We build stone-working machines and sell them through dealers to shops that cut granite and marble slabs into strips and tiles.
We need a bridge saw that such a shop can set up on its own floor.

1. Volume: 120 machines a year. We are steel fabricators. We can grind long weldments but cannot plane or line-bore them, and our lathes take only short shafts.
2. Slabs up to 3,200 x 2,000 mm, and up to 3,200 kg when laid on flat.
3. Slabs up to 1,000 kg arrive on a crane, standing. The saw must take them at 75 degrees or steeper and lay them flat within a minute.
4. Cuts lengthways and across without lifting the slab again. Changing direction takes at most 30 seconds.
5. Most work is 20 to 30 mm thick. Some blocks are 150 mm thick and up to 2.5 m long.
6. Dealers stock blades of 350 to 600 mm with a 50 mm bore. Supply the saw with a 400.
7. Cutting feed adjustable up to at least 4 m/min.
8. Strip width within 0.5 mm either way. Cross cuts square within 1 mm over 2 m.
9. Everything, moving parts included, stays within 7 m wide, 7.5 m long and 3.6 m high. The shop offers a flat concrete floor and nothing to hang from.
10. Complete machine under 9 t.
11. Supply: 400 V, 50 Hz, three-phase, 63 A; connected load 22 kW. Water at 3 bar through a 19 mm hose.
12. Wet, abrasive slurry all day. Guides and bearings must be protected from it.
13. Emergency stops at both front corners and at every control. The blade stands still within 5 seconds; head and slab stay where they are.

## Design

**What the stone asks for**

There are two slab loads: 3,200 kg lying flat, and 1,000 kg being tilted. The 22 kW leaves 15 kW for the blade. At 1,460 rpm that is 98 N m, or 98 / 0.2 = 490 N at the rim of a 400 mm blade. Cutting force is therefore small. Stiffness, straight travel and slurry decide the design.

**The bridge moves, the slab stays**

A table travelling 3.4 m under a fixed beam would carry the slab, the tilt and the turn over wet floor rails. I move a beam over a standing table instead. The saddle travels 3,700 mm along the beam, and the beam travels 3,400 mm.

For cross cuts the table turns. A turning head would have to carry motor, belts and guard round with it. With the table turned, the slab reaches 1,600 mm each way from the centre. The blade reaches 1,794 mm to the front and 1,606 mm to the rear.

**Rails on hollow walls**

Two concrete walls of 4.81 x 1.3 x 0.3 m would weigh 4.81 x 1.3 x 0.3 x 2,400 = 4.5 t each, which uses the whole 9 t. I weld hollow shells from S235 tube and 3 mm panels, estimated at 900 kg each.

The rails are welded beds with 50 x 6 mm angle as an upturned vee in an oil trough. Since we cannot plane them, each bed is stress-relieved, straightened and then ground, with 0.5 mm of stock allowed. Twelve jack screws level each rail before it is packed, and 28 mm holes round the M20 studs let it shift 4 mm to the bridge's gauge.

Iron shoes with 1.5 mm laminate liners ride on the vees. With the saddle at one end, a shoe carries about 8.6 kN. Each flank takes 8.6 / 1.41 = 6.1 kN on 32 x 200 mm, or 0.95 MPa.

**The beam**

The beam is a box of two 270 x 25 mm flanges and two 265 x 20 mm webs, with I = 347 x 10⁶ mm⁴. Under a head of about 880 kg (estimated) it sags 8,630 x 5,370³ / (48 x 210,000 x 347 x 10⁶) = 0.4 mm. The blade scores the deck 3 mm deep, so it still cuts through.

**Keeping five metres square**

Two motors would need electronic synchronising. I use one 1.1 kW brake motor with a 60:1 worm reducer, and a 35 mm cross shaft with a pinion at each rail.

- Available: the reducer's 180 N m on a 36 mm radius gives 5 kN.
- Needed: about 2,900 kg on 90 degree vees at a friction of 0.08 takes 28.4 x 1.41 x 0.08 = 3.2 kN, or about 3.5 kN with wipers.

The shaft twists. Half the 3.2 kN over 5,231 mm between the pinions makes the far side lag by about 0.9 mm, or 1.1 mm with the saddle at that side. The encoder sits at that far end.

The saddle has the same motor and reducer and needs about 1.2 kN. Its pinion hangs well below the reducer, so a 6307 bearing supports the shaft just above it.

**Motor above, blade below**

A 160L motor on the spindle's own axis has a radius of 157 mm. A 600 mm blade would then cut only 143 mm deep. With the motor on top and belts down to the spindle, the 220 mm blade flange is the limit: (600 - 220) / 2 = 190 mm. Four SPB ribs run 1:1 at 12.2 m/s and carry 15,000 / 12.2 = 1.2 kN between them.

The spindle is 900 mm long, too long for our lathes. It is a ground 50 mm bar of 42CrMo4 with a turned arbor shrunk on and pinned. Two sealed angular-contact bearings stand at the nose, and a floating one at the tail. Two lip seals back to back keep the water out.

**Lifting the head**

A dovetail slide would need long machined and fitted faces. Four chromed 60 mm posts in eight bronze bushes need only ground bar and turned bushes. The 0.06 mm play over 508 mm of guiding lets the lowest blade rim lean about 0.12 mm each way. A 63 mm cylinder gives 15 kN at 48 bar against about 5.4 kN of weight, and its load-holding valve keeps the head up.

**A table that tilts, then turns**

The order from the floor is base, tilt frame, slewing ring, top. The table turns only when flat, so the turning motor never lifts the slab.

Two sinking stops hold the slab's lower edge 880 mm in front of the table's centre. The hinge lies 740 mm in front of it, so a 2,000 mm slab has its centre 860 mm from the hinge. With about 1,300 kg of moving table (estimated), the moment is 9.81 x (1,000 x 0.86 + 1,300 x 0.74) = 17.9 kN m. Two 80 mm rams on their shortest lever, 153 mm, give 18 kN m at 120 bar and 24 at 160. Near upright the load passes over the hinge and pulls the rams, so both ports have load-holding valves.

Flat, with 3,200 kg, the outer part of the slab bends the two 80 x 100 x 8 mm bearers at the hub with 7.6 kN m. That is 61 MPa if they carry it alone. Below them, the front and rear tubes of the tilt frame see about 11 kN x 455 mm = 5 kN m, or 36 MPa.

A hydraulic pin locks the top in one of four sockets, 636 mm from the axis. It has 0.1 mm of play in its cylinder and again in the socket, which together let the table's end move 0.25 mm each way. The sockets are set square at assembly in oversize holes.

The deck is pine, which the blade may score and the shop can replace.

**How 120 a year shapes the pieces**

Plate is laser-cut and tube is sawn, with no dies to pay back. Only the blade guard is cast to shape, in sand, because its ribs, nose and bosses come in one piece. Seats that must align are ground after welding. The saddle is bolted from plates and dowelled, so it can close round the beam. Lugs that we cannot line-bore are bored first and welded on a setting bar, and their pins have 0.25 mm of play.

**Water, cables and hoses**

Bellows cover the beam's vees, and the rail troughs with their racks. One drag chain follows the bridge and two follow the saddle. The table's hoses bow out 240 mm to the rear as slack for the tilt.

Motors, reducers, hydraulics, slewing ring, bearings and switchgear are bought.

**Assembly and service**

Walls and rails come first, then the table. The cross shaft is drawn through the finished beam before the bridge is craned on. The saddle is lowered over the beam and closed from below by its keeper. Posts, spindle unit, motor and belt follow. The feed drive lifts out upwards as a unit.

**Check against the brief**

- Fabrication limits: met; no piece needs long planing or line-boring, and the long shafts are ground bar.
- Slab size: met, but with only 6 mm to spare at the rear when turned, so the longest slabs must lie centred. A 2,000 mm slab loaded on the stops overhangs the frame by 120 mm. A narrow strip cut there would drop, so the deck needs a rest at its rear.
- 3,200 kg flat: met by calculation, 61 MPa against a yield of 235.
- Loading 1,000 kg: 85 degrees in about 43 s. The load takes nearly all of the 18 kN m that the tilt is rated for, so the moving table must be weighed and this tested.
- Change of direction: met by calculation for the turn, but missed from cut to cut after a long cut. The table turns at 9 degrees a second, and the slow approach, at 0.5, starts 2 degrees before the socket. With 2.3 s for the lock that takes 88 / 9 + 2 / 0.5 + 2.3 = 16 s. Raising and lowering the blade adds 3 s for slabs and 12 s for a 150 mm block, which makes 28 s. An approach from 3 degrees would take 1.9 s longer and bring the block to the full 30 s. The 28 s must be timed with such a block on the table. Meanwhile the saddle returns to the driven end, which takes up to 3,700 / 88 = 42 s, so it needs a faster return.
- 150 mm blocks: met, 187 mm after scoring the deck.
- Blades: all fit, and the lift's lower limit dog is reset for each size. If that is forgotten, the dog alone would let a 600 sink 100 mm too deep, into the steel frame, so the control asks for the blade's size at every start and limits the lift by its scale. There is one spindle speed, so a 600 runs at 46 m/s, fast for granite. That stays open: the spindle needs a second pulley ratio or an inverter, to suit the blade makers' speeds.
- Feed: met, 5.3 m/min.
- Strip width and squareness: to be tested. The cross shaft's twist is the main doubt. Cuts reached from opposite sides would differ by up to 2 x 1.1 = 2.2 mm at the driven rail, so the control brings the bridge to every cut from the front, where it has travel to spare. The saddle then stands at the driven end, so that the far rail loses no load during the cut. Vibration could still let the twisted shaft push it on, which the encoder must show; the remedy would be a thicker shaft or a clamp on that rail.
- Space: met, about 6.1 x 5.5 x 3.2 m; the cabinet's open door takes the width to about 6.7 m.
- Mass: met, 7.4 t estimated.
- Supply: met, as the control keeps the table's 3.7 kW pump off while the blade cuts. All motors together, with 21.7 kW of rated output, would draw about 21.7 / 0.9 = 24 kW; without that pump it is 18 / 0.9 = 20 kW, and 30 + 2 x 2.7 + 1.9 = 37 A of the 63. There is a tail for the 19 mm water hose.
- Slurry: met for rails and racks by bellows, for the gibs and posts by wipers, and for the rolling bearings by seals. Covers 1 m long would leave most of the rail troughs open, so the bellows reach the rails' ends. Their 54 pleats stretch to 54 x 2 x 38 mm = 4.1 m, and the longest pull is 3.6 m. The buffers stand on posts 100 mm in from the rails' ends, which leaves the bellows 125 mm to fold into; without the posts it would be 25 mm. The greased flats under the beam still lie open and need cleaning, which misses the brief until they get covers of their own. Wipers at the gibs' outer ends keep the grit out of them.
- Stops: four, two of them at the front corners. Braking at 35 N m should stop a 600 in about 3 s, to be tested. Valves hold head and table.

Replacing the cross shaft needs 5.5 m free beside the machine. The 7 m width does not give that, so the shaft must be divided or the buyer asked for the room.

design.py (build123d, millimetres) builds the pieces and their assembly, and ends with product, the parts list, where each made piece names the folder of its shop programs. Its other words: bodies: what moves as one, the first standing still; joins: how the copies of a body hold; joints: a tree, each at 0 in the pose drawn; stops: copies that meet at the end of a range; loops: pins that close a linkage; couples: gears, screws, belts and cables; cables: drawn only; order: each copy with the way it comes from, and how far; show: about six seconds of the product at work; stands: false if it is held, hung or bolted down; mounted: what a wall, door or bench holds; slings: cloth or cord fast to two bodies; carries: the load of its use; yearly: how many are made in a year; spec: the ratings, loads, sizes and flows of such a product; drives: what moves each axis; tools: tool points with their payload; unit: two parts of one bought reducer or screw; tolerances: datums, sizes and fits that matter, by piece. Part 1 of 7:

FILE: design.py
"""Bridge saw for stone slabs, with a four-post head and a tilting, turning table."""

import math

from build123d import *


# ---- Standards
PITCH = {3: 0.5, 4: 0.7, 5: 0.8, 6: 1, 8: 1.25, 10: 1.5, 12: 1.75, 14: 2, 16: 2, 20: 2.5}  # ISO coarse threads
CLEAR = {3: 3.2, 4: 4.5, 5: 5.5, 6: 6.6, 8: 9, 10: 11, 12: 13.5, 16: 17.5, 20: 22}  # ISO 273 holes
COARSE_HOLE = 10  # ISO 273 coarse for M8, in a rack's long row
CAP_HEAD = {3: (5.5, 2.5), 4: (7, 3), 5: (8.5, 4), 6: (10, 5), 8: (13, 6), 10: (16, 8), 12: (18, 10), 14: (21, 12), 16: (24, 14)}  # ISO 4762: head, key
HEX_HEAD = {8: (13, 5.3), 10: (16, 6.4), 12: (18, 7.5), 16: (24, 10), 20: (30, 12.5)}  # ISO 4017: flats, height
HEAD_SINK = {8: 15, 10: 18, 16: 26}  # DIN 974 counterbores
NUT_HIGH = {12: 10.8, 16: 14.8, 20: 18}  # ISO 4032
LOCK_WASHER = {12: (12.2, 21.1, 2.5), 16: (16.2, 27.4, 3.5)}  # DIN 127 B, pressed flat
PLUG_RING = (12.2, 16, 1.5)  # DIN 7603
CORD, CORD_GROOVE = 2.5, (3, 2)  # an O-ring, and its groove: wide, and deep from the bore
G_HALF, G_QUARTER = 21, 13.2  # ISO 228 pipe threads
PITCH |= {G_HALF: 1.814, G_QUARTER: 1.337}
CLINCH_HOLE = 6.4  # for a self-clinching nut M5
UNIT_FOOT = 4  # under the screws of small bought units
RUN, SLIP, PRESS, LEAD_IN = 0.06, 0.02, 0.08, 1  # play of a running fit and of a keyed hub, interference of a bush, chamfer
SHOULDER_BLEND, CAST_BLEND = 0.8, 3  # radius in the shoulder of a hardened piece, and in a casting's corners
CLOSE_IN = 0.06  # a bush is bored so much larger, and closes as it is pressed in
WELD_STOCK = 0.5  # ground off a weldment's ways and seats once it is stress-relieved and straightened
EDGE_BREAK = 0.3  # laser-cut metal is deburred before it is bent, welded or coated: tumbled, or dressed by hand with a flap disc
SMALL_DOWEL, DOWEL_DEEP = 8, 24  # ISO 2338

# ---- Axes: where each stands, and its travel from there
BEAM_Y, BRIDGE_RANGE = -100, (-1200, 2200)
HEAD_X, SADDLE_RANGE = -1450, (-400, 3300)
SPINDLE_Z, LIFT_RANGE = 970, (-100, 320)  # the lower end is for a blade of 350
LIFT_TRIPS = (-74, 315)  # as the dogs are set: the blade of 400 scores the slats 3 deep
HINGE_Y, HINGE_Z, TILT_RANGE = -740, 305, (0, 85)
TURN_RANGE, LOCK_STROKE = (0, 360), 35

WALL_X, WALL_Y, WALL_HIGH, WALL_THICK = 2650, 400, 1300, 300
SILL, WALL_CAP, WALL_POST, POCKET = (WALL_THICK, 300, 6), (WALL_THICK, 200, 6), (WALL_THICK, 100, 5), (200, 120, 4)  # wide, high, wall
BAY, WALL_SHEET, PANEL_X = 1570, 3, 75
WALL_LONG = 3 * BAY + WALL_POST[1]
PANEL_HIGH = WALL_HIGH - SILL[1] - WALL_CAP[1]
POCKET_Y, POCKET_Z = 400, 530
SKIRT_OUT, SKIRT_KNEE, SKIRT_TOP, SKIRT_LONG, NOTCH, GUSSET_THICK = 150, 150, 285, 2000, 200, 6
SHORT_SKIRT = WALL_LONG / 2 - SKIRT_LONG - 1.5 * NOTCH - GUSSET_THICK
NOTCH_YS = (-SKIRT_LONG - NOTCH, 0, SKIRT_LONG + NOTCH)
ANCHOR_LUG, RAIL_PAD = (120, 120, 20), (270, 140, 20)  # the M20 anchors belong to the foundation

RAIL_LONG, RAIL_FOOT, RAIL_WEB, TROUGH = 4780, (260, 16), (100, 180, 8), (200, 75, 8)
RAIL_SHIM, RAIL_JACK_Y = (RAIL_FOOT[0], 60, 5), -50  # each rail is levelled on its jack screws, then packed
STUD_SLACK, RAIL_WASHER = 28, (21, 44, 8)  # a rail shifts 4 each way to the bridge's gauge; DIN 7349
RAIL_Z = WALL_HIGH + RAIL_PAD[2] + RAIL_SHIM[2]
WEB_Z = RAIL_Z + RAIL_FOOT[1]
TROUGH_Z = WEB_Z + RAIL_WEB[1]
OIL_Z = TROUGH_Z + TROUGH[2]
STUD_X, STUD_PITCH, RAIL_STUD = 100, 900, 80
PAD_YS = [(k - 2.5) * STUD_PITCH for k in range(6)]
RIB_YS = [y + s * STUD_PITCH / 4 for y in PAD_YS for s in (-1, 1)][1:-1]
RIB_THICK, RAIL_END_THICK = 10, 12
WAY_LEG, WAY_WALL, RAIL_WAY_X = 50 - WELD_STOCK, 6 - WELD_STOCK, 35  # angle 50 x 6, ground after welding
WAY_HIGH = (WAY_LEG + WAY_WALL) / math.sqrt(2)
BUFFER_AT, DRAIN_AT = (RAIL_WAY_X, 1583), (-15, OIL_Z + 10)
BUFFER_POST = (25, 100)  # it stops the carriage before the rail's bellows are crushed
RAIL_FLAG, FLAG_SHEET, FLAG_Z = (56, 200, 72), 6, 1560  # out, long, high: it stands 10 before the bridge's switch, up to the buffer

# ---- Racks and pinions
MODULE, PINION_TEETH, RACK_TEETH, RACK_SIDE, BACKLASH = 3, 24, 424, 30, 0.25
RACK_LONG = RACK_TEETH * MODULE * math.pi
PINION_R = MODULE * PINION_TEETH / 2
RACK_HOLES, RACK_HOLE_Z = [(k - 3.5) * 550 for k in range(8)], 12
RACK_CARRIER, RACK_RISER, CARRIER_LONG = (20, 90), (30, 35), 4000
RAIL_RACK_X, RAIL_RACK_Z = -64, 1595
SHAFT_Z = RAIL_RACK_Z + RACK_SIDE - MODULE + PINION_R
SHAFT_D, PINION_WIDE, PINION_LONG, PINION_HUB, DRIVE_PIN, PINION_PIN_Z = 35, 34, 62, 56, 10, 49
SHOE, SHOE_LIFT = (100, 200, 60), 16  # the lift is from the trough's floor to the shoe
LINER = 1.5  # slideway strip, bonded into each shoe on the bench
SHOE_VEE = WAY_HIGH - SHOE_LIFT + LINER * math.sqrt(2)
SHOE_HOLES, SHOE_SINK = [(x, y) for x in (-37, 37) for y in (-65, 65)], 30
WAY_WIPER, WIPER_HOLES, WIPER_NIP = (90, 54, 5), [(-20, 42), (20, 42)], 0.3  # on the leading end of each rail shoe

BEAM_LONG, BEAM_Z, BEAM_FLANGE, BEAM_WEB = 4980, 1520, (270, 25), (20, 265)
BEAM_WEB_Z = BEAM_Z + BEAM_FLANGE[1] + BEAM_WEB[1] / 2
BEAM_TOP = BEAM_Z + 2 * BEAM_FLANGE[1] + BEAM_WEB[1]
BEAM_FACE = BEAM_FLANGE[0] / 2
LOWER_BAND, UPPER_BAND, OIL_DAM = (15, 90), (15, 65), (50, 25)
LIP_Z = BEAM_TOP + OIL_DAM[1]
BEAM_WAY_Y, BULKHEAD_XS, BULKHEAD_THICK = 78, (-850, 850, -1900, 1900), 15
BEAM_WAY_LONG, GIB_WAY, GIB_WAY_Y = BEAM_LONG - 2 * OIL_DAM[0], (40, 10 - WELD_STOCK), 115  # two flats under the beam, ground with its vees
JOINT_WIDE, JOINT_Z, JOINT_THICK = 440, (1515, 1915), 25
JOINT_BOLTS = [(y, z) for y in (-185, 185) for z in (1560, 1665, 1770, 1875)]
JOINT_DOWELS, DOWEL_D = [(-185, 1717), (185, 1717)], 16
STRIP, STRIP_LONG, STRIP_Z, STRIP_SINK = (20, 30), 2400, 1700, 18  # the countersink is ISO 10642's; two lengths butt, so that their screws find the threads
STRIP_HOLES, STRIP_GAP = [(k - 4.5) * 510 for k in range(10)], 1
STRIP_X = (STRIP_LONG + STRIP_GAP) / 2
DOG, DOG_GRIP, DOG_XS = (30, 56, 25), 8, (-2020, -1965, 735, 865)  # deep, high, long
DOG_BACK, DOG_LINK = 12, (40, 6)
STOP_AT, STOP_D, STOP_LONG, STOP_SINK = [(x, STRIP_Z + z) for x in (-2370, 2370) for z in (-57, 57)], 52, 60, 18
BELLOWS_END, BELLOWS_WIDE, PLEATS, BELLOWS_TAB, BELLOWS_HOLE_Y = 2450, 310, 54, 30, 120
PLEAT_SIDE, PLEAT_PROUD, BELLOWS_FRAME = 38, 14, 4  # shut pleats clear the screws of the rack

# ---- End carriages
CARRIAGE_WIDE, CARRIAGE_LONG, CARRIAGE_TOP, CARRIAGE_PLATE, CARRIAGE_END = 220, 1000, 1825, 15, 12
CARRIAGE_Z = OIL_Z + SHOE_LIFT + SHOE[2]
SOLE, SOLE_Y = (120, 210, 25 - WELD_STOCK), 395  # all four are ground in one plane after welding
RACK_GATE = (-92, -25, 1632)  # the gap that the rack passes
SHAFT_BEARING, BEARING_REACH, COLLAR_SCREW_Z, BEARING_HOLES = (161, 90, 16), 51.3, 45, [(-65, 0), (65, 0)]  # flange unit UELFL 207
BEARING_WINDOW, SHAFT_HOLE, SHAFT_WAY = (180, 110), 44, 80  # the shaft hangs free through the beam's bulkheads
PINION_X = -CARRIAGE_WIDE / 2 - JOINT_THICK + BEARING_REACH + 0.3
APRON_HOLES, RAIL_BELLOWS_HOLES = [(-70, 1685), (70, 1685)], [(-75, 1583), (75, 1583)]  # in the carriage's end, and in the rail's
RAIL_BELLOWS = (208, TROUGH_Z + TROUGH[1] + 1, 1705)  # wide, and the lower and upper edge of the frame on the carriage
TRAY, TRAY_Y, TRAY_Z, TRAY_BRACKET = (200, 60, 6), 590, 1545, 10
TRAY_HOLES = [(390, 1650), (450, 1650)]
WALL_TRAY_LONG, WALL_TRAY_Z, SUPPLY_BOX_AT = 2400, 1150, (1050, 15)
ENCODER_CIRCLE, ENCODER_TURN = 104, 40
SWITCH, SWITCH_HOLES = (28, 50, 30), [(0, -18), (0, 18)]
BRIDGE_SWITCHES = [(-400, 1617), (400, 1617)]

# ---- Travel drives: worm reducer 075 and an IEC 90 B14 brake motor
WORM_X, WORM_Z, REDUCER_HIGH, REDUCER_FLANGE, REDUCER_INPUT, WORM_RATIO = 75, 106, 162, 12, 150, 60
HOLLOW_SHAFT, DRIVE_KEY, DRIVE_KEY_DEEP = (50, 120), (10, 8, 80), 5  # DIN 6885
HUB_LOW, HUB_HIGH = WORM_Z - HOLLOW_SHAFT[1] / 2, WORM_Z + HOLLOW_SHAFT[1] / 2
ADAPTER, ADAPTER_THICK = [(72, -118), (72, 118), (-50, 118), (-110, 70), (-110, -70), (-50, -118)], 20
REDUCER_LOW = 2 * WORM_Z - REDUCER_HIGH
REDUCER_HOLES = [(100 * math.cos(math.radians(a)), 100 * math.sin(math.radians(a))) for a in (-140, -80, 80, 140)]
ADAPTER_DOWELS = [(-35, -100), (-35, 100)]  # reamed once the shaft runs true and the mesh is set
B14_CIRCLE, B14_SPIGOT, B14_FLANGE = 115, 95, 140  # the motor's face, and the reducer's side
B14_SEAT = B14_SPIGOT + 2 * SLIP
TRAVEL_MOTOR, TRAVEL_SHAFT = (174, 310), (24, 50, 8)  # over the fins, long; shaft, its length, its key
CROSS_SHAFT_X = (-WALL_X - 19, WALL_X + CARRIAGE_WIDE / 2 + 55)
DRAW_THREAD = (8, 8)  # size and depth, for the cross shaft's draw rod, which is laid in before the beam is closed
COUPLING_Z, COUPLING_PINS = (-38, 66), (-21, PINION_PIN_Z)  # a sleeve joins the cross shaft to a second feed shaft in its reducer

SADDLE_X, SADDLE_WING, SADDLE_NOSE = (-440, 330), 210, (235, 320)
ROOF_Z, ROOF_THICK = BEAM_TOP + SHOE_LIFT + SHOE[2], 25
ROOF_TOP = ROOF_Z + ROOF_THICK
KEEPER_Z, HEAVY_PLATE, CHEEK_Y = 1450, 30, 172
CHEEK_Z = KEEPER_Z + HEAVY_PLATE
CHEEK_SCREW_XS = (-400, -270, -85, 85, 255)
CHEEK_SCREWS = [(x, s * (CHEEK_Y + HEAVY_PLATE / 2)) for s in (-1, 1) for x in CHEEK_SCREW_XS]
CHEEK_DOWEL_XS = (-335, 205)  # the saddle is dowelled before its upper and lower bush seats are ground in line
CHEEK_DOWELS = [(x, s * (CHEEK_Y + HEAVY_PLATE / 2)) for s in (-1, 1) for x in CHEEK_DOWEL_XS]
HOUSING, HOUSING_SHEET = (450, 112), 4
SADDLE_SHOES = [(x, y) for x in (-190, 190) for y in (-BEAM_WAY_Y, BEAM_WAY_Y)]
GIB_SHIM, GIB_PLAY = 2, 0.03  # the shim is peeled to give the play with the saddle seated
GIB, GIB_XS, GIB_HOLE_Y = (50, 2 * GIB_WAY_Y + GIB_WAY[0], BEAM_Z - GIB_WAY[1] - CHEEK_Z - GIB_SHIM - GIB_PLAY), (-380, 270), 70
GIB_GREASE_Z = 14
GIB_WIPER_HOLES, GIB_WIPER_THICK = [(-14, 0), (14, 0)], 5  # beside each grease nipple, on the gib's outer end
FEED_X, FEED_Y, FEED_PINION_Z = -335, -(RACK_SIDE / 2 - MODULE + PINION_R), BEAM_TOP + RACK_RISER[1] + 6
FEED_Z, PINION_WAY = ROOF_TOP + HEAVY_PLATE, 2 * (PINION_R + MODULE) + 4
FEED_KEY_Z = FEED_Z + WORM_Z - FEED_PINION_Z
FEED_BEARING, SUPPORT_WASHER = (SHAFT_D, 80, 21), (SHAFT_D, 45, 2.5)  # 6307 on a DIN 988 washer, close over the pinion, which passes its seat
FEED_BALL, FEED_BALL_CIRCLE = 13.5, sum(FEED_BEARING[:2]) / 2
FEED_LAND = (COUPLING_Z[1], PINION_LONG + SUPPORT_WASHER[2] + FEED_BEARING[2])  # k5 under the bearing, from the end of its corner radius
BEAM_RACK_X = FEED_X + 6 * math.pi * MODULE  # the pinion stays in mesh up to both stops
GIB_SCREWS = [(x, y) for x in GIB_XS for y in (-GIB_HOLE_Y, GIB_HOLE_Y)]
BELLOWS_TABS = [(x, y) for x in (SADDLE_X[0] + BELLOWS_TAB / 2, SADDLE_X[1] - BELLOWS_TAB / 2) for y in (-BELLOWS_HOLE_Y, BELLOWS_HOLE_Y)]
POST_D, POST_TAPER, POSTS = 60, (0.4, 3), [(x, y) for x in (-165, 165) for y in (-250, 250)]
GUIDE_SEAT, GUIDE_LONG, GUIDE_FLANGE, GUIDE_COLLAR, WIPER = 76, 70, 90, 18, (70, 7)
OIL_HOLE_Z = (GUIDE_COLLAR - WIPER[1]) / 2
LIFT_Y, LIFT_BORE, LIFT_ROD, LIFT_TUBE, LIFT_FLANGE = -255, 63, 35, 76, 16
LIFT_HOLES, LIFT_BARREL_Z = [(x, y) for x in (-62, 62) for y in (-28, 28)], (-411, 130)
OILER_AT, OILER_HOLES = (-395, 1850), [(-36, 0), (36, 0)]
LIFT_SWITCHES = [(284, 1820), (316, 1885)]  # staggered, so that neither lies in the field of the other
FEED_BRACKET, BRACKET_WIDE, BRACKET_SHEET = [(-24, 70), (-24, 0), (13, 0)], 56, 4  # it holds a feed switch 10 before the dogs
BRACKET_HOLES, BRACKET_REACH = [(0, -20), (0, 20)], 40
SCALE_AT, READER_AT, READER_HOLES = (-250, -298), (-222, -298), [(0, -10), (0, 10)]
SCALE_BAR, SCALE_PLAY = (16, 24, 680), 0.6  # the bar slides through its read head, which keeps the gap
JUNCTION, JUNCTION_AT, JUNCTION_HOLES = (120, 200, 80), (20, 0), [(0, -112), (0, 112)]
TOW_ARM, TOW_FOOT, TOW_X, TOW_Z = (60, 465, 20), 120, 290, 1781
TOW_HOLES, TOW_Y = [(TOW_X, TOW_Z + 45), (TOW_X, TOW_Z + 95)], CHEEK_Y + HEAVY_PLATE + TOW_ARM[2]

# ---- Drag chains: wide, high, radius, and the travel toward and away from the bend
WALL_CHAIN = (100, 40, 250, (-BRIDGE_RANGE[0], BRIDGE_RANGE[1]))
BEAM_CHAIN = (100, 40, 125, (-SADDLE_RANGE[0], SADDLE_RANGE[1]))
OIL_CHAIN = (54, 30, 100, (SADDLE_RANGE[1], -SADDLE_RANGE[0]))
CHAIN_CHEEK, CHAIN_SIDE, CHAIN_SPARE, CHAIN_TAB, CHAIN_HOLES = 30, 6, 120, 85, (40, 70)  # the spare links reach to the buffers and stops
CHAIN_GRIP, BEAM_CHAIN_Y, OIL_CHAIN_Y = sum(CHAIN_HOLES) / 2, 632, 524
CHAIN_ARM_LONG, CHAIN_ARM_Y = 200, 280

# ---- Slide
BOTTOM_Z, TOP_Z = SPINDLE_Z + 80, 2270
GROUND_PLATE, BAND_LONG = HEAVY_PLATE - WELD_STOCK, 800  # posts and slewing ring stand on bands that are ground across their welded plates
POST_BANDS = [(y, POST_D + 10) for x, y in POSTS if x > 0]  # middle and width
POST_LONG = TOP_Z - BOTTOM_Z - GROUND_PLATE
SLIDE_SIDE, SLIDE_REAR = 245, 330
COVER_Y, COVER_HALF, COVER_BEVEL, COVER_DEEP, COVER_Z, COVER_SHEET = -420, 270, 48, 98, (1040, 2873), 2
COVER_SCREW_Y, PLATE_ZS = -340, (BOTTOM_Z + HEAVY_PLATE / 2, TOP_Z + HEAVY_PLATE / 2)
SLIDE_EAR, TONGUE, CORNER_TAB = COVER_HALF - COVER_SHEET, 150, 13
BELT_CENTRES, PULLEY_D, GROOVES, GROOVE_PITCH = 1574, 160, 4, 19  # SPB 3650
BELT_TAKE_UP = 46  # the jacks lower the motor so far to fit the belt, and raise it so far as the belt stretches
GROOVE_TOP, GROOVE_DEEP, GROOVE_ANGLE, PULLEY_RIM = 16.3, 17.5, 34, PULLEY_D / 2 + 3.5  # ISO 4183 SPB
PULLEY_Y, PULLEY_HUB, PULLEY_LONG = 320, (84, 30), 112
GROOVE_ZS = [PULLEY_HUB[1] + 12.5 + k * GROOVE_PITCH for k in range(GROOVES)]
MOTOR, MOTOR_SHAFT, MOTOR_HIGH, MOTOR_FOOT = (315, 550), (42, 110, 12), 160, 20  # IEC 160L B3
MOTOR_Z = SPINDLE_Z + BELT_CENTRES
MOTOR_HOLES = [(x, PULLEY_Y - 108 - y) for x in (-127, 127) for y in (0, 254)]
MOTOR_PLATE, JACKS, JACK_LONG = 20, [(-170, -115), (170, -115), (-145, 288), (145, 288)], 180
MOTOR_PLATE_Z = MOTOR_Z - MOTOR_HIGH - MOTOR_PLATE
BELT_GUARD, BELT_GUARD_Z, BELT_GUARD_SCREW_X = (240, 140, 40), (870, 2685), 145  # wide, deep, flange
ARM, ARM_X, ARM_Y, ARM_Z, ARM_POST, ARM_POST_AT = (100, 80, 3), 250, (170, 830), 2535, (50, 50, 4), (215, 298)
CONDUIT_AT, CONDUIT_HOLE = (262, 225), 48

# ---- Spindle
SPINDLE_BOX, SPINDLE_BOX_Y, BOX_END = (160, 160, 10), (-350, 260), 25 - WELD_STOCK  # both seats and faces are ground in line after welding
SPINDLE_D, SPINDLE_Y, SPINDLE_KEY, KEY_DEEP = 50, (-470, 430), (14, 9, 80), 5.5  # DIN 6885
BEARING, SEAL, SLEEVE_BORE = (50, 90, 20), (60, 80, 8), SPINDLE_D + 2 * SLIP
CARTRIDGE_D, CARTRIDGE_FLANGE, CARTRIDGE_LONG, CAP_THICK, CAP_SPIGOT, CAP_CIRCLE = 110, (156, 12), 60, 20, 10, 136
CARTRIDGE_CORD_Z, CAP_CORD_Z = -24.5, -5.5
NOSE_Y = SPINDLE_BOX_Y[0] - BOX_END - CARTRIDGE_FLANGE[1]
TAIL_Y = SPINDLE_BOX_Y[1] + BOX_END + CARTRIDGE_FLANGE[1]
CAP_NIP, END_FLOAT = 0.3, 0.5  # the nose cap stands off and clamps its bearings; the tail bearing floats each way
SEAT_DEEP, SEAL_LAND = CAP_SPIGOT - CAP_NIP + 2 * BEARING[2], CAP_SPIGOT + CAP_THICK + 2
ARBOR_Y, TAIL_BEARING_Y = NOSE_Y + CAP_SPIGOT - CAP_NIP, TAIL_Y - SEAT_DEEP + END_FLOAT
ARBOR_HUB, ARBOR_FACE, ARBOR_PIN, ARBOR_PIN_Z, ARBOR_THREAD, ARBOR_PITCH, ARBOR_THREAD_Z = 90, 116, 16, 65, 42, 2, (140, 178)
ARBOR_BORE, BLADE_SEAT = (SPINDLE_D - 0.03, ARBOR_Y - SPINDLE_Y[0] + 2), 49.96  # shrunk on warm; for a blade of 50 bore
TOMMY_HOLE, TOMMY_Z = (13, 12), 46  # a bar in it holds the spindle while the nut is turned
FLANGE_D, FLANGE_THICK, ARBOR_NUT = 220, 22, (65, 34)
BLADE_D, BLADE_CORE, BLADE_SEGMENTS = 400, 3, 36
BLADE_Y = ARBOR_Y - ARBOR_FACE - BLADE_CORE / 2
PULLEY_WASHER, KEY_Y = (64, 8), PULLEY_Y + 52
END_WASHER = (64, 6)  # on the turn pinion, its screw passes under the hub plate

# ---- Blade guard and water
GUARD_Y, GUARD_BACK, GUARD_DEEP, GUARD_WALL, GUARD_DRAFT = -440, 5, 105, 7, 1
GUARD = [(-420, -78), (195, -78), (420, 0), (420, 152), (180, 413), (-180, 413), (-420, 152)]
GUARD_NOSE, GUARD_RIBS, RIB_REACH = (104, 55), (10, 90, 170), 320
GUARD_SCREWS, GUARD_BOLT_XS = [(-407, 0), (407, 40)], (-120, -85, 85, 120)
GUARD_HOOKS, HOOK = [(-407, 130), (407, 130)], (10, 6)  # the guard hangs by two shoulder screws in notches of its back
GUARD_BOSSES = sorted(GUARD_SCREWS + GUARD_HOOKS)
FLAP, FLAP_HOLES, FLAP_TOP, FLAP_BACK = (120, 180, 4), [(-35, -20), (15, -20)], -30, 36
PIPE_D, PIPE_WALL, PIPE_BEND, PIPE_THREAD = G_HALF, 2.5, 50, 12
PIPE_X, PIPE_Y, VALVE_X, VALVE_Y, VALVE_Z, VALVE_LONG = 300, -290, 465, -400, 1000, 65
PIPE_PATH = [(PIPE_X, 60, 2510), (PIPE_X, PIPE_Y, 2510), (PIPE_X, PIPE_Y, VALVE_Z), (VALVE_X, PIPE_Y, VALVE_Z), (VALVE_X, VALVE_Y - PIPE_THREAD, VALVE_Z)]
CLAMP_HOLES, LIFT_DOG_THICK, HOSE_TAIL = [(-18, 0), (18, 0)], 25, 58
MANIFOLD, MANIFOLD_TOP, NOZZLE_DROP, NOZZLE_Y = (40, 60, 125), 28, 75, 13
GALLERY, PORT_THREAD, NOZZLE_BORE, NOZZLE_THREAD = MANIFOLD_TOP + NOZZLE_DROP + 10, 14, 26, 11
NOZZLE_PATH = [(0, 0, 0), (-30, 0, 0), (-120, 22, 0), (-200, 22, -8), (-275, 6, -40)]  # it bows round a blade of 600, then aims in at the core

# ---- Enclosures: wide, deep, high
CABINET, PUMP_BOX, CONSOLE = (880, 270, 750), (700, 230, 365), (300, 120, 260)
BOX_SHEET, BOX_LID, BOX_LIP = 2, 3, 36
BOX_SILL, DRIP_LIP = 24, 35
DOOR_GASKET, CONSOLE_GASKET, DOOR_GAPS = (844, 728, 10, 6), 2, (4.2, 0, 1.6)  # the gaskets as sold, and each front's gap with them squeezed
DOOR_FOLDS, DOOR_FITTINGS, DOOR_LOCK_X, HINGE_BARREL = [(-3, -12), (-3, 0), (743, 0), (743, 20)], (130, 620), -385, (14, 40)
HINGE_SCREW_BACK, HINGE_SCREW_ZS = 20, (-10, -30)
FILTER, FILTERS_AT, FILTER_HOLES = (125, 170), [(250, 600), (-230, 150)], [(x, y) for x in (-76, 76) for y in (-76, 76)]  # cut-out, flange
FAN_DEEP = 60
PLINTH, PLINTH_LONG, PLINTH_HOLES = (250, 100, 8), 880, [(x, y) for x in (-255, 345) for y in (-75, 75)]
CABINET_AT, PUMP_PLINTH_AT, PUMP_BOX_SHIFT = (2680, 290), (-2640, 665), 45
BOX_Z = CARRIAGE_TOP + PLINTH[1]
CONSOLE_AT, CONSOLE_HOLES = (2810, -400), [(x, y) for x in (-128, -72) for y in (-38, 38)]
SCREEN, SCREEN_AT, STOP_BUTTON_AT, BUTTON_D = (170, 110), (0, 175), (80, 60), 22
SCREEN_HOLES, CONSOLE_GLANDS = [(-96, 0), (96, 0)], [(10, 60)]
BUTTONS = [(x, 60) for x in (-90, -50, -10, 30)]
LASER_AT, LASER_HOLES = (2590, -465), [(-20, 15), (20, 15)]
GEAR_PLATE = (780, 680, 25, 5)  # wide, high, legs, sheet
GEAR = {  # wide, high, deep and places on the gear plate
    "Main breaker": ((75, 130, 80), [(-335, 230)]),
    "Main contactor": ((75, 125, 115), [(-252, 230), (-172, 230)]),
    "Soft starter": ((130, 190, 165), [(-62, 210)]),
    "Inverter": ((90, 160, 140), [(70, 220), (190, 220)]),
    "Branch breaker": ((54, 90, 75), [(285, 220), (350, 220)]),
    "Pump starter": ((45, 130, 100), [(-330, 0), (-270, 0)]),
    "Power supply": ((65, 125, 115), [(-185, 0)]),
    "Safety relay": ((45, 100, 110), [(-118, 0)]),
    "Controller": ((180, 90, 80), [(20, 0)]),
    "Terminal rail": ((600, 50, 45), [(0, -220)]),
}
BOARD, BOARD_AT, BOARD_STAND = (200, 90, 1.6), (250, 0), 10
BOARD_HOLES = [(x, y) for x in (-94, 0, 94) for y in (-39, 39)]
GLAND_D, CABINET_GLANDS, PUMP_GLANDS = 32, [(y, z) for z in (70, 140) for y in (-80, -25, 30, 85)], [(-55, 70), (0, 70), (55, 70)]
SMALL_GLAND_D, SENSOR_GLANDS, LAMP_GLAND = 16, [(y, 205) for y in (-100, -65, -30, 5)], (-120, 0)
LIFT_PUMP_HOLES, LAMP_X, LAMP_HOLES = [(x, y) for x in (-230, 230) for y in (-92, 92)], -250, [(-80, 0), (80, 0)]
LATCH_AT, VENT_D, VENT_AT = (110, 130), 18, (25, 325)
SCREEN_KEY, SCREEN_KEYS = (16, 40, 2), [(x, y) for x in (-92, 92) for y in (-32, 32)]
GEAR_EARTH, PANEL_EARTH, TRAY_EARTH, ROOF_EARTH, EARTH_LUG = (-350, -280), (360, 450), (880, 70), (130, 0), 1
SHIELD_Y, SHIELD_WIDE, SHIELD_SHEET, SHIELD_EYE, SHIELD_EYE_AT = -455, 450, 3, 18, (155, 135)
SHIELD = [(-2410, 1388), (-2445, 1927), (-2560, 1927), (-2560, CARRIAGE_TOP + SHIELD_SHEET), (-2630, CARRIAGE_TOP + SHIELD_SHEET)]
SHIELD_HOLES, FRINGE, FRINGE_HOLES = [(-2600, -460), (-2600, -270)], (440, 200, 4), [(x, -18) for x in (-170, 0, 170)]

# ---- Stations on the walls' front ends: a stop on each, the main switch on the right, the table's pendant on the left
STATION_PLATE, STATION_Z = (270, 280, 8), 960
STOP_STATION, STATION_AT, STATION_HOLES = (80, 80, 60), (-82, 70), [(0, -52), (0, 52)]
ISOLATOR, ISOLATOR_AT, ISOLATOR_HOLES = (140, 220, 100), (55, 0), [(0, -122), (0, 122)]
PENDANT, PENDANT_STOP, PENDANT_BUTTONS = (90, 200, 60), (0, 62), [(x, y) for x in (-20, 20) for y in (-45, 0)]

# ---- Table
FOOT_X, FOOT_Y, FOOT_PLATE, FOOT_BLOCK, FOOT_TOP, FOOT_CAP = 685, 680, (330, 300, 20), (250, 200, 8), 200, (260, 210, 20)
FOOT_ANCHOR, FOOT_SHIFT = (135, 0), 25
FOOT_JACKS = [(FOOT_ANCHOR[0], y) for y in (-100, 100)]  # they set the deck parallel to the blade's path before the feet are grouted
CAP_TOP = FOOT_TOP + FOOT_CAP[2]
BASE_TUBE, CROSS_TUBE, BASE_Z, BASE_CROSS_Y = (100, 150, 6), (100, 150, 10), 115, 470
TILT_TUBE, TILT_WIDE, TILT_Y, TILT_RUNNER_XS = (100, 150, 8), 1620, 620, (-760, -230, 230, 760)
TILT_TOP = HINGE_Z + TILT_TUBE[1] / 2
REST_PAD = (120, 80, HINGE_Z - TILT_TUBE[1] / 2 - CAP_TOP)
HINGE_PIN, HINGE_SEAT, HINGE_EYE, LUG_THICK, HINGE_COLLAR = 50, 60, 55, 25, 5
HINGE_GAP = HEAVY_PLATE + HINGE_COLLAR + 2  # the end play takes up the scatter of two welded frames
LUG_PLAY = 0.25  # of a pin in two lugs that are bored first and welded on a setting bar
GREASE_HOLE, NIPPLE_THREAD = 4, 8
RAM_X, RAM_FOOT, RAM_HEAD = 480, (345, 65), (-380, 335)
RAM_BORE, RAM_ROD, RAM_TUBE, RAM_CLOSED, RAM_STROKE, RAM_PIN, RAM_EYE, RAM_LUG = 80, 45, 95, 760, 480, 35, (70, 40), 45  # the stroke ends at 85 degrees
RAM_GAP, RAM_OUT = RAM_EYE[1] + 1, math.dist(RAM_FOOT, RAM_HEAD) - RAM_CLOSED
RAM_PORTS, RAM_PORT_HIGH, PIN_HEAD = (95, 635), 70, 8
TURN_FLANGE, LOCK_SEAT, PACK_FOOT = 16, 7, 9.5
RING_MODULE, RING_TEETH, RING_SHIFT, RING_BALL, TURN_TEETH = 5, 123, 0.5, 25, 20  # slewing ring 011.30.500
RING_BORE, RING_RACE, RING_HIGH, RING_STEP, RING_CIRCLES, RING_BOLTS = 398, 500, 70, 10, (434, 566), 20
RING_HOLES = [[(at.position.X, at.position.Y) for at in PolarLocations(d / 2, RING_BOLTS, 180 / RING_BOLTS)] for d in RING_CIRCLES]
RING_Z, TURN_PINION_Z = TILT_TOP + GROUND_PLATE, TILT_TOP + HEAVY_PLATE + RING_STEP
HUB_Z = RING_Z + RING_HIGH + RING_STEP
RING_BANDS = [(0, 610)]
TURN_Y = RING_MODULE * ((RING_TEETH + TURN_TEETH) / 2 + RING_SHIFT)
TURN_SHAFT, TURN_SPIGOT, TURN_HOLES, TURN_PINION_WIDE = (32, 88, 10), 82.6, [(-53.2, 0), (53.2, 0)], 50  # SAE A flange
LOCK_AT, LOCK_PIN, LOCK_BODY, LOCK_FLANGE, LOCK_HOLES, SOCKET = (140, -TILT_Y), 30, 48, (125, 64, 16), [(-46, 0), (46, 0)], (56, 91)
LOCK_BUSH = (38, 40)
LOCK_PORTS = (80, 78, 30)  # the flange's rear boss, behind the tube, carries both ports and the switch's plug
ANGLE_SENSOR, ANGLE_HOLES, MAGNET_GAP, HOME_X = (58, 50), [(0, -38), (0, 38)], 4, 130  # inside the slewing ring
MAGNET_BAR, HOME_FLAG = (550, 40, 10), (40, 40, 72)
SOCKET_SIDE, SOCKET_PAD, SOCKET_FLANGE, SOCKET_HOLES = 110, 15, 12, [(x, y) for x in (-38, 38) for y in (-38, 38)]
SOCKET_SLACK = 14.5  # coarse holes for M12: each socket is tightened on the lock's pin, with the table set square
TABLE, TABLE_EDGE, TABLE_JOIST, BEARER = (3200, 2000), (80, 120, 6), (40, 120, 5), (80, 100, 8)
FRAME_Z = HUB_Z + GROUND_PLATE
JOIST_PITCH, NOGGIN_YS = (TABLE[0] - TABLE_JOIST[0]) / 5, (-TILT_Y, -LOCK_AT[0], LOCK_AT[0], TILT_Y)
NOGGINS = [(bay, y) for bay in range(5) for y in NOGGIN_YS if bay != 2 or abs(y) == TILT_Y]  # none over the ring's screws
EDGE_Y = (TABLE[1] - TABLE_EDGE[0]) / 2
BEARER_Y, BEARER_LONG, BEARER_MITRE = 470, 1790, 55
SLAT, SLAT_LONG, SLAT_PITCH, SLAT_SINK, SLAT_BORE, SLAT_WASHER = (116, 60), 1990, 269, 40, 19, (18, 1.6)
SLAT_XS = [(k - 5.5) * SLAT_PITCH + s * (SLAT[0] + 2) / 2 for k in range(12) for s in (-1, 1)]
SLAT_Z, FRAME_MIDDLE = FRAME_Z + TABLE_EDGE[1], FRAME_Z + TABLE_EDGE[1] / 2
PEG, PEG_XS, PEG_Z, PEG_FLAT = (32, 250), (-2 * SLAT_PITCH, 2 * SLAT_PITCH), FRAME_Z - 102, (4, 60)  # sinking slab stops
PEG_STROKE, PEG_TURN, PEG_REACH, PEG_LUG = 80, 60, 24, (45, 15)
PEG_Y, PEG_LIFT = EDGE_Y - TABLE_EDGE[0] / 2 - PEG_REACH, PEG_STROKE + 2  # a stop lifts past its welded catch
SLAT_NOTCH, STOP_SLAT_X = (6, 50), SLAT_XS[len(SLAT_XS) // 2]
PEG_HANDLE, PEG_PIN, PEG_LUG_Z = (12, 140), (SMALL_DOWEL, 45), FRAME_Z + 2 * TABLE_EDGE[2]
PEG_PAD, PEG_NIP, PEG_PAD_HOLES = (80, 46, 6), 1.5, [(-30, 0), (30, 0)]
PEG_HANDLE_Z, PEG_PIN_Z = FRAME_Z - PEG_LIFT - PEG_HANDLE[0] / 2 - 0.5, PEG_LUG_Z + PEG_LUG[1] + PEG_PIN[0] / 2
VALVE_BLOCK_Y, VALVE_BLOCK_FOOT, VALVE_BLOCK_HOLES = -380, 10, [(-70, 0), (70, 0)]
TABLE_PUMP_AT, TABLE_PUMP_HOLES = (300, 2200), [(x, y) for x in (-370, 370) for y in (-150, 150)]
DOWN_SWITCH_X = TILT_RUNNER_XS[2]

# ---- Ways that a piece's own z can point; its y stays upright on the four level ones
UP, DOWN = Location(), Rot(180, 0, 0)
FRONT, RIGHT = Plane.XZ.location, Plane.YZ.location
REAR, LEFT = Rot(0, 0, 180) * FRONT, Rot(0, 0, 180) * RIGHT
STAND, HANG = (Align.CENTER, Align.CENTER, Align.MIN), (Align.CENTER, Align.CENTER, Align.MAX)
ALONG_X, ALONG_Y, UPRIGHT = Plane.YZ, Plane.XZ, Plane.XY


# ======== Features that many pieces share


def oblong(x0, x1, y0, y1):
    return [(x0, y0), (x1, y0), (x1, y1), (x0, y1)]


def centred(wide, high, at=(0, 0)):
    return oblong(at[0] - wide / 2, at[0] + wide / 2, at[1] - high / 2, at[1] + high / 2)


def shifted(spots, x=0, y=0):
    return [(u + x, v + y) for u, v in spots]


def bolt_circle(d, count, start=0):
    return [(at.position.X, at.position.Y) for at in PolarLocations(d / 2, count, start)]


def rod(d, z0, z1, at=UP, mode=Mode.ADD):
    """A cylinder on the part that is being built."""
    with Locations(at * Pos(0, 0, z0)):
        Cylinder(d / 2, z1 - z0, align=STAND, mode=mode)


def block(x0, x1, y0, y1, z0, z1, mode=Mode.ADD):
    with Locations((x0, y0, z0)):
        Box(x1 - x0, y1 - y0, z1 - z0, align=Align.MIN, mode=mode)


def drill(d, depth, places):
    """Flat-ended holes that go in against each place's z."""
    with Locations(*places):
        Cylinder(d / 2, depth, align=HANG, mode=Mode.SUBTRACT)


def blind(d, depth, places):
    """Holes that end in the drill's point."""
    cutter = turned([(0, 0), (d / 2, 0), (d / 2, -depth), (0, -depth - 0.3 * d)])
    with Locations(*places):
        add(cutter, mode=Mode.SUBTRACT)


def tap(size, depth, places):
    """Blind threads; the tap drill goes three pitches further."""
    core, deep = size - PITCH[size], depth + 3 * PITCH[size]
    cutter = turned([(0, 0), (size / 2, 0), (size / 2, -depth), (core / 2, -depth), (core / 2, -deep), (0, -deep - 0.3 * core)])
    with Locations(*places):
        add(cutter, mode=Mode.SUBTRACT)


def plate(outline, thick, holes=(), windows=()):
    """A flat piece on z = 0; holes are (diameter, places)."""
    with BuildPart() as piece:
        with BuildSketch():
            Polygon(*outline, align=None)
            for window in windows:
                Polygon(*window, align=None, mode=Mode.SUBTRACT)
            for d, spots in holes:
                with Locations(*spots):
                    Circle(d / 2, mode=Mode.SUBTRACT)
        extrude(amount=thick, dir=(0, 0, 1))
    return piece.part


def band_boxes(bands):
    """Two corners of what is ground off each band."""
    return [[(-BAND_LONG / 2, y - wide / 2, GROUND_PLATE), (BAND_LONG / 2, y + wide / 2, HEAVY_PLATE)] for y, wide in bands]


def ground_bands(bands):
    for (x0, y0, z0), (x1, y1, z1) in band_boxes(bands):
        block(x0, x1, y0, y1, z0, z1, Mode.SUBTRACT)


def lug(root, eye, bore, thick):
    """An eye about the origin, with straight flanks to the two ends of its root."""
    flanks = []
    for (x, y), side in zip(root, (-1, 1)):
        angle = math.atan2(y, x) + side * math.acos(eye / math.hypot(x, y))
        flanks.append((eye * math.cos(angle), eye * math.sin(angle)))
    with BuildPart() as piece:
        with BuildSketch():
            with BuildLine():
                sides = Polyline(flanks[0], *root, flanks[1])
                TangentArc(flanks[1], flanks[0], tangent=sides % 1)
            make_face()
            Circle(bore / 2, mode=Mode.SUBTRACT)
        extrude(amount=thick, dir=(0, 0, 1))
    return piece.part


def flat_bar(section, long, plane):
    with BuildPart() as piece:
        with BuildSketch(plane):
            Rectangle(*section)
        extrude(amount=long / 2, both=True)
    return piece.part


def hollow_bar(section, long, plane):
    wide, high, wall = section
    with BuildPart() as piece:
        with BuildSketch(plane):
            RectangleRounded(wide, high, 2 * wall)
            RectangleRounded(wide - 2 * wall, high - 2 * wall, wall, mode=Mode.SUBTRACT)
        extrude(amount=long / 2, both=True)
    return piece.part


def channel(section, long):
    """Along x, open upward, with its back on z = 0."""
    wide, high, wall = section
    with BuildPart() as piece:
        with BuildSketch(ALONG_X):
            Rectangle(wide, high, align=(Align.CENTER, Align.MIN))
            with Locations((0, wall)):
                Rectangle(wide - 2 * wall, high, align=(Align.CENTER, Align.MIN), mode=Mode.SUBTRACT)
        extrude(amount=long / 2, both=True)
    return piece.part


def vee_way(long):
    with BuildPart() as piece:
        with BuildSketch(ALONG_X):
            Rectangle(WAY_LEG, WAY_WALL, align=Align.MIN)
            Rectangle(WAY_WALL, WAY_LEG, align=Align.MIN)
        extrude(amount=long / 2, both=True)
    return piece.part


def turned(profile, broken=()):
    """A profile of (radius, z) about z; the corners numbered in broken get a lead-in."""
    with BuildPart() as piece:
        with BuildSketch(Plane.XZ) as half:
            Polygon(*profile, align=None)
            for corner in broken:
                chamfer(half.vertices().sort_by_distance((*profile[corner], 0))[0], LEAD_IN)
        revolve(axis=Axis.Z)
    return piece.part


def ring(bore, outside, long):
    return turned(oblong(bore / 2, outside / 2, 0, long))


def flanged_bush(bore, seat, long, flange, collar):
    """The collar stands on z = 0, and the pressed part hangs under it."""
    fit, inside = (seat + PRESS) / 2, (bore + CLOSE_IN) / 2
    return turned([(inside, -long), (fit, -long), (fit, 0), (flange / 2, 0), (flange / 2, collar), (inside, collar)], (0, 1, 4, 5))


def bent_section(points, thick):
    """Sheet that lies left of a run of points, bent with an inside radius of one thickness."""
    near = [Vector(p) for p in points]
    ways = [(b - a).normalized() for a, b in zip(near, near[1:])]
    lefts = [Vector(-w.Y, w.X) for w in (ways[0], *ways, ways[-1])]
    far = [p + (a + b) * (thick / (1 + a.dot(b))) for p, a, b in zip(near, lefts, lefts[1:])]
    with BuildSketch() as section:
        Polygon(*near, *far[::-1], align=None)
        for k in range(1, len(near) - 1):
            inner, outer = (far[k], near[k]) if ways[k - 1].cross(ways[k]).Z > 0 else (near[k], far[k])
            fillet(section.vertices().sort_by_distance(inner)[0], thick)
            fillet(section.vertices().sort_by_distance(outer)[0], 2 * thick)
    return section.sketch


def gear_outline(module, teeth, shift=0):
    """Involute teeth of 20 degrees, the first on +x."""
    pitch, angle = module * teeth / 2, math.radians(20)
    base, root, tip = pitch * math.cos(angle), pitch + (shift - 1.25) * module, pitch + (shift + 1) * module
    foot = max(base, root)
    blend = 0.38 * module if foot > root else 0

    def flank(radius, tooth, side, out=0):
        roll = math.acos(base / max(radius, base))
        half = (module * (math.pi / 2 + 2 * shift * math.tan(angle)) - BACKLASH) / (2 * pitch) + math.tan(angle) - angle - math.tan(roll) + roll
        turn = 2 * math.pi * tooth / teeth + side * (half + out / root)
        return radius * math.cos(turn), radius * math.sin(turn)

    edges = []
    for k in range(teeth):
        for side in (-1, 1):
            edges.append(Edge.make_three_point_arc(flank(foot, k, side), flank(pitch, k, side), flank(tip, k, side)))
            if blend:
                edges.append(Edge.make_line(flank(root + blend, k, side, 0.06 * blend), flank(foot, k, side)))
                edges.append(Edge.make_three_point_arc(flank(root + blend, k, side, 0.06 * blend), flank(root + 0.3 * blend, k, side, 0.37 * blend), flank(root, k, side, blend)))
        edges += [Edge.make_line(flank(tip, k, -1), flank(tip, k, 1)), Edge.make_line(flank(root, k, 1, blend), flank(root, k + 1, -1, blend))]
    return Face(Wire.combine(edges, 0.001)[0])


def keyway(bore, wide, long):
    block(0, keyway_reach(bore), -wide / 2, wide / 2, 0, long, Mode.SUBTRACT)


def keyway_reach(bore):
    return bore / 2 + (3.8 if bore > 44 else 3.3)  # DIN 6885


def keyseat(d, key, deep, z):
    """For a parallel key, on the +x side of a shaft."""
    with BuildPart() as cutter:
        with BuildSketch(Plane.YZ.offset(d / 2 - deep)):
            with Locations((0, z)):
                SlotOverall(key[2], key[0], rotation=90)
        extrude(amount=key[1])
    return cutter.part


def fringe(size, holes):
    wide, high, thick = size
    fingers = wide // 20
    slits = [centred(4, high * 0.8, (wide * (k / fingers - 0.5), -high)) for k in range(1, fingers)]
    return plate(oblong(-wide / 2, wide / 2, -high, 0), thick, [(CLEAR[5], holes)], slits)


# ======== Walls and rails


def make_wall_sill():
    return hollow_bar(SILL, WALL_LONG, ALONG_Y)


def make_wall_post():
    return hollow_bar(WALL_POST, PANEL_HIGH, UPRIGHT)


def make_wall_cap():
    return hollow_bar(WALL_CAP, WALL_LONG, ALONG_Y)


def make_wall_end():
    return plate(oblong(-WALL_THICK / 2, WALL_THICK / 2, 0, WALL_HIGH), WALL_SHEET, [(CLEAR[10], [(0, 20), (0, WALL_HIGH - WALL_CAP[1] + 20)])])  # vents


def make_wall_panel():
    return plate(centred(BAY - WALL_POST[1], PANEL_HIGH, (0, PANEL_HIGH / 2)), WALL_SHEET)


def make_pocket_panel():
    with BuildPart() as panel:
        add(make_wall_panel())
        with BuildSketch():
            with Locations((-POCKET_Y, POCKET_Z - SILL[1]), (POCKET_Y, POCKET_Z - SILL[1])):
                RectangleRounded(POCKET[0] + 0.3, POCKET[1] + 0.3, 2 * POCKET[2])
        extrude(amount=WALL_SHEET, mode=Mode.SUBTRACT)
    return panel.part


def make_lifting_pocket():
    return hollow_bar(POCKET, 2 * PANEL_X + 16, ALONG_X)


def skirt(long):
    with BuildPart() as piece:
        with BuildSketch(ALONG_Y):
            add(bent_section([(0, SKIRT_TOP - 2 * WALL_SHEET), (SKIRT_OUT - WALL_SHEET, SKIRT_KNEE - WALL_SHEET), (SKIRT_OUT - WALL_SHEET, 0)], WALL_SHEET))
        extrude(amount=long / 2, both=True)
    return piece.part


def make_long_skirt():
    return skirt(SKIRT_LONG)


def make_short_skirt():
    return skirt(SHORT_SKIRT)


def make_skirt_gusset():
    return plate([(0, 0), (SKIRT_OUT, 0), (SKIRT_OUT, SKIRT_KNEE), (0, SKIRT_TOP)], GUSSET_THICK)


def make_anchor_lug():
    return plate(centred(*ANCHOR_LUG[:2]), ANCHOR_LUG[2], [(CLEAR[20], [(0, 0)])])


def make_station_plate():
    return plate(centred(*STATION_PLATE[:2]), STATION_PLATE[2], [(6, shifted(STATION_HOLES, *STATION_AT) + shifted(ISOLATOR_HOLES, *ISOLATOR_AT))])


def make_rail_pad():
    return plate(centred(*RAIL_PAD[:2]), RAIL_PAD[2], [(20, [(-STUD_X, 0), (STUD_X, 0)])])


def make_rail_foot():
    with BuildPart() as foot:
        add(flat_bar(RAIL_FOOT, RAIL_LONG, ALONG_Y))
        for d, aside in ((STUD_SLACK, 0), (16, RAIL_JACK_Y)):
            drill(d, RAIL_FOOT[1], [(x, y + aside, RAIL_FOOT[1] / 2) for x in (-STUD_X, STUD_X) for y in PAD_YS])
    return foot.part


def make_rail_web():
    return hollow_bar(RAIL_WEB, RAIL_LONG, ALONG_Y)


def make_rail_trough():
    return channel(TROUGH, RAIL_LONG)


def make_rail_rib():
    return plate(oblong(RAIL_WEB[0] / 2, TROUGH[0] / 2, 0, RAIL_WEB[1]), RIB_THICK)


def make_rail_end():
    holes = [(6, shifted(RAIL_BELLOWS_HOLES, y=-WEB_Z)), (12, shifted([DRAIN_AT], y=-WEB_Z)), (30, [(0, RAIL_WEB[1] / 2)])]  # the last vents the web
    return plate(oblong(-TROUGH[0] / 2, TROUGH[0] / 2, 0, RAIL_WEB[1] + TROUGH[1]), RAIL_END_THICK, holes)


def make_buffer_post():
    d, long = BUFFER_POST
    with BuildPart() as post:
        rod(d, 0, long)
        tap(6, 12, [(0, 0, long)])
    return post.part


def make_rail_way():
    return vee_way(RAIL_LONG)


def make_rack_carrier():
    with BuildPart() as carrier:
        add(flat_bar(RACK_CARRIER, CARRIER_LONG, ALONG_Y))
        high = RAIL_RACK_Z + RACK_HOLE_Z - OIL_Z - RACK_CARRIER[1] / 2
        drill(8, RACK_CARRIER[0], [Pos(-RACK_CARRIER[0] / 2, y, high) * LEFT for y in RACK_HOLES])
    return carrier.part

def make_rack():
    pitch, slope = math.pi * MODULE, math.tan(math.radians(20))
    top, root, floor = pitch / 4 + MODULE * slope, pitch / 4 - 1.25 * MODULE * slope, RACK_SIDE - 2.25 * MODULE
    gap = [(top, RACK_SIDE), (root, floor), (-root, floor), (-top, RACK_SIDE)]
    teeth = [corner for k in range(1, RACK_TEETH) for corner in shifted(gap, RACK_LONG / 2 - k * pitch)]
    with BuildPart() as rack:
        with BuildSketch(Plane.XZ):
            Polygon((-RACK_LONG / 2, RACK_SIDE), (-RACK_LONG / 2, 0), (RACK_LONG / 2, 0), (RACK_LONG / 2, RACK_SIDE), *teeth, align=None)
        extrude(amount=RACK_SIDE / 2, both=True)
        drill(COARSE_HOLE, RACK_SIDE, [Pos(x, -RACK_SIDE / 2, RACK_HOLE_Z) * FRONT for x in RACK_HOLES])
    return rack.part


def make_rail_flag():
    out, long, high = RAIL_FLAG
    with BuildPart() as flag:
        with BuildSketch(ALONG_Y):
            add(bent_section([(0, 0), (out, 0), (out, high)], FLAG_SHEET))
        extrude(amount=long / 2, both=True)
    return flag.part


# ======== Bridge


def make_beam_flange():
    return flat_bar(BEAM_FLANGE, BEAM_LONG, ALONG_X)


def make_rear_web():
    return flat_bar(BEAM_WEB, BEAM_LONG, ALONG_X)


def make_front_web():
    with BuildPart() as web:
        add(make_rear_web())
        drill(8, BEAM_WEB[0], [Pos(x, -BEAM_WEB[0] / 2, STRIP_Z - BEAM_WEB_Z) * FRONT for x in STRIP_HOLES])
        drill(16, BEAM_WEB[0], [Pos(x, -BEAM_WEB[0] / 2, z - BEAM_WEB_Z) * FRONT for x, z in STOP_AT])
    return web.part


def make_lower_band():
    return flat_bar(LOWER_BAND, BEAM_LONG, ALONG_X)


def make_upper_band():
    return flat_bar(UPPER_BAND, BEAM_LONG, ALONG_X)


def make_beam_bulkhead():
    outline = centred(BEAM_FLANGE[0] - 2 * BEAM_WEB[0], BEAM_WEB[1], (0, BEAM_WEB_Z - SHAFT_Z))
    return plate(outline, BULKHEAD_THICK, [(SHAFT_WAY, [(0, 0)]), (60, [(0, 90)])])


def joint_plate(bolt_hole, holes=(), windows=()):
    holes = [(bolt_hole, shifted(JOINT_BOLTS, y=-SHAFT_Z)), (DOWEL_D, shifted(JOINT_DOWELS, y=-SHAFT_Z)), *holes]
    return plate(shifted(oblong(-JOINT_WIDE / 2, JOINT_WIDE / 2, *JOINT_Z), y=-SHAFT_Z), JOINT_THICK, holes, windows)


def make_beam_end():
    return joint_plate(CLEAR[20], [(SHAFT_HOLE, [(0, 0)]), (14, BEARING_HOLES)])


def make_carriage_flange():
    return joint_plate(20, windows=[centred(*BEARING_WINDOW)])


def make_beam_way():
    return vee_way(BEAM_WAY_LONG)


def make_gib_way():
    return flat_bar(GIB_WAY, BEAM_WAY_LONG, ALONG_X)


def make_oil_dam():
    x = BELLOWS_END + BELLOWS_TAB / 2 - (BEAM_LONG - OIL_DAM[0]) / 2
    return plate(centred(OIL_DAM[0], BEAM_FLANGE[0]), OIL_DAM[1], [(6, [(x, -BELLOWS_HOLE_Y), (x, BELLOWS_HOLE_Y)])])


def make_rack_riser():
    with BuildPart() as riser:
        add(flat_bar(RACK_RISER, CARRIER_LONG, ALONG_X))
        tap(8, 18, [(x, RACK_SIDE / 2 - RACK_HOLE_Z, RACK_RISER[1] / 2) for x in RACK_HOLES])
    return riser.part


def make_dog_strip():
    with BuildPart() as strip:
        add(flat_bar(STRIP, STRIP_LONG, ALONG_X))
        with Locations(*[Pos(x - STRIP_X, -STRIP[0] / 2, 0) * FRONT for x in STRIP_HOLES if x > 0]):
            CounterSinkHole(CLEAR[8] / 2, STRIP_SINK / 2, STRIP[0], 90)
    return strip.part


def make_feed_dog():
    deep, high, long = DOG
    with BuildPart() as dog:
        add(plate(oblong(-DOG_BACK, deep - DOG_BACK, -high / 2, high / 2), long, windows=[oblong(0, deep, -STRIP[1] / 2, STRIP[1] / 2 + 0.5)]))
        drill(8, high / 2, [Pos(DOG_GRIP, high / 2, long / 2) * Rot(-90, 0, 0)])
    return dog.part


def make_dog_link():
    return plate(centred(DOG_XS[3] - DOG_XS[2] - DOG[2], DOG_LINK[0]), DOG_LINK[1])


def make_saddle_stop():
    bore, sink = CLEAR[16] / 2, HEAD_SINK[16] / 2
    return turned([(bore, 0), (STOP_D / 2, 0), (STOP_D / 2, STOP_LONG), (sink, STOP_LONG), (sink, STOP_LONG - STOP_SINK), (bore, STOP_LONG - STOP_SINK)], (1, 2))


def carriage_side(holes, windows=()):
    outline = oblong(-CARRIAGE_LONG / 2, CARRIAGE_LONG / 2, CARRIAGE_Z - SHAFT_Z, CARRIAGE_TOP - CARRIAGE_PLATE - SHAFT_Z)
    return plate(outline, CARRIAGE_PLATE, holes, windows)


def make_inner_side():
    return carriage_side([(10, shifted(TRAY_HOLES, y=-SHAFT_Z))], [centred(*BEARING_WINDOW)])


def make_drive_side():
    return carriage_side([(SHAFT_HOLE, [(0, 0)]), (10, [(y, -x) for x, y in REDUCER_HOLES]), (SMALL_DOWEL, [(y, -x) for x, y in ADAPTER_DOWELS])])
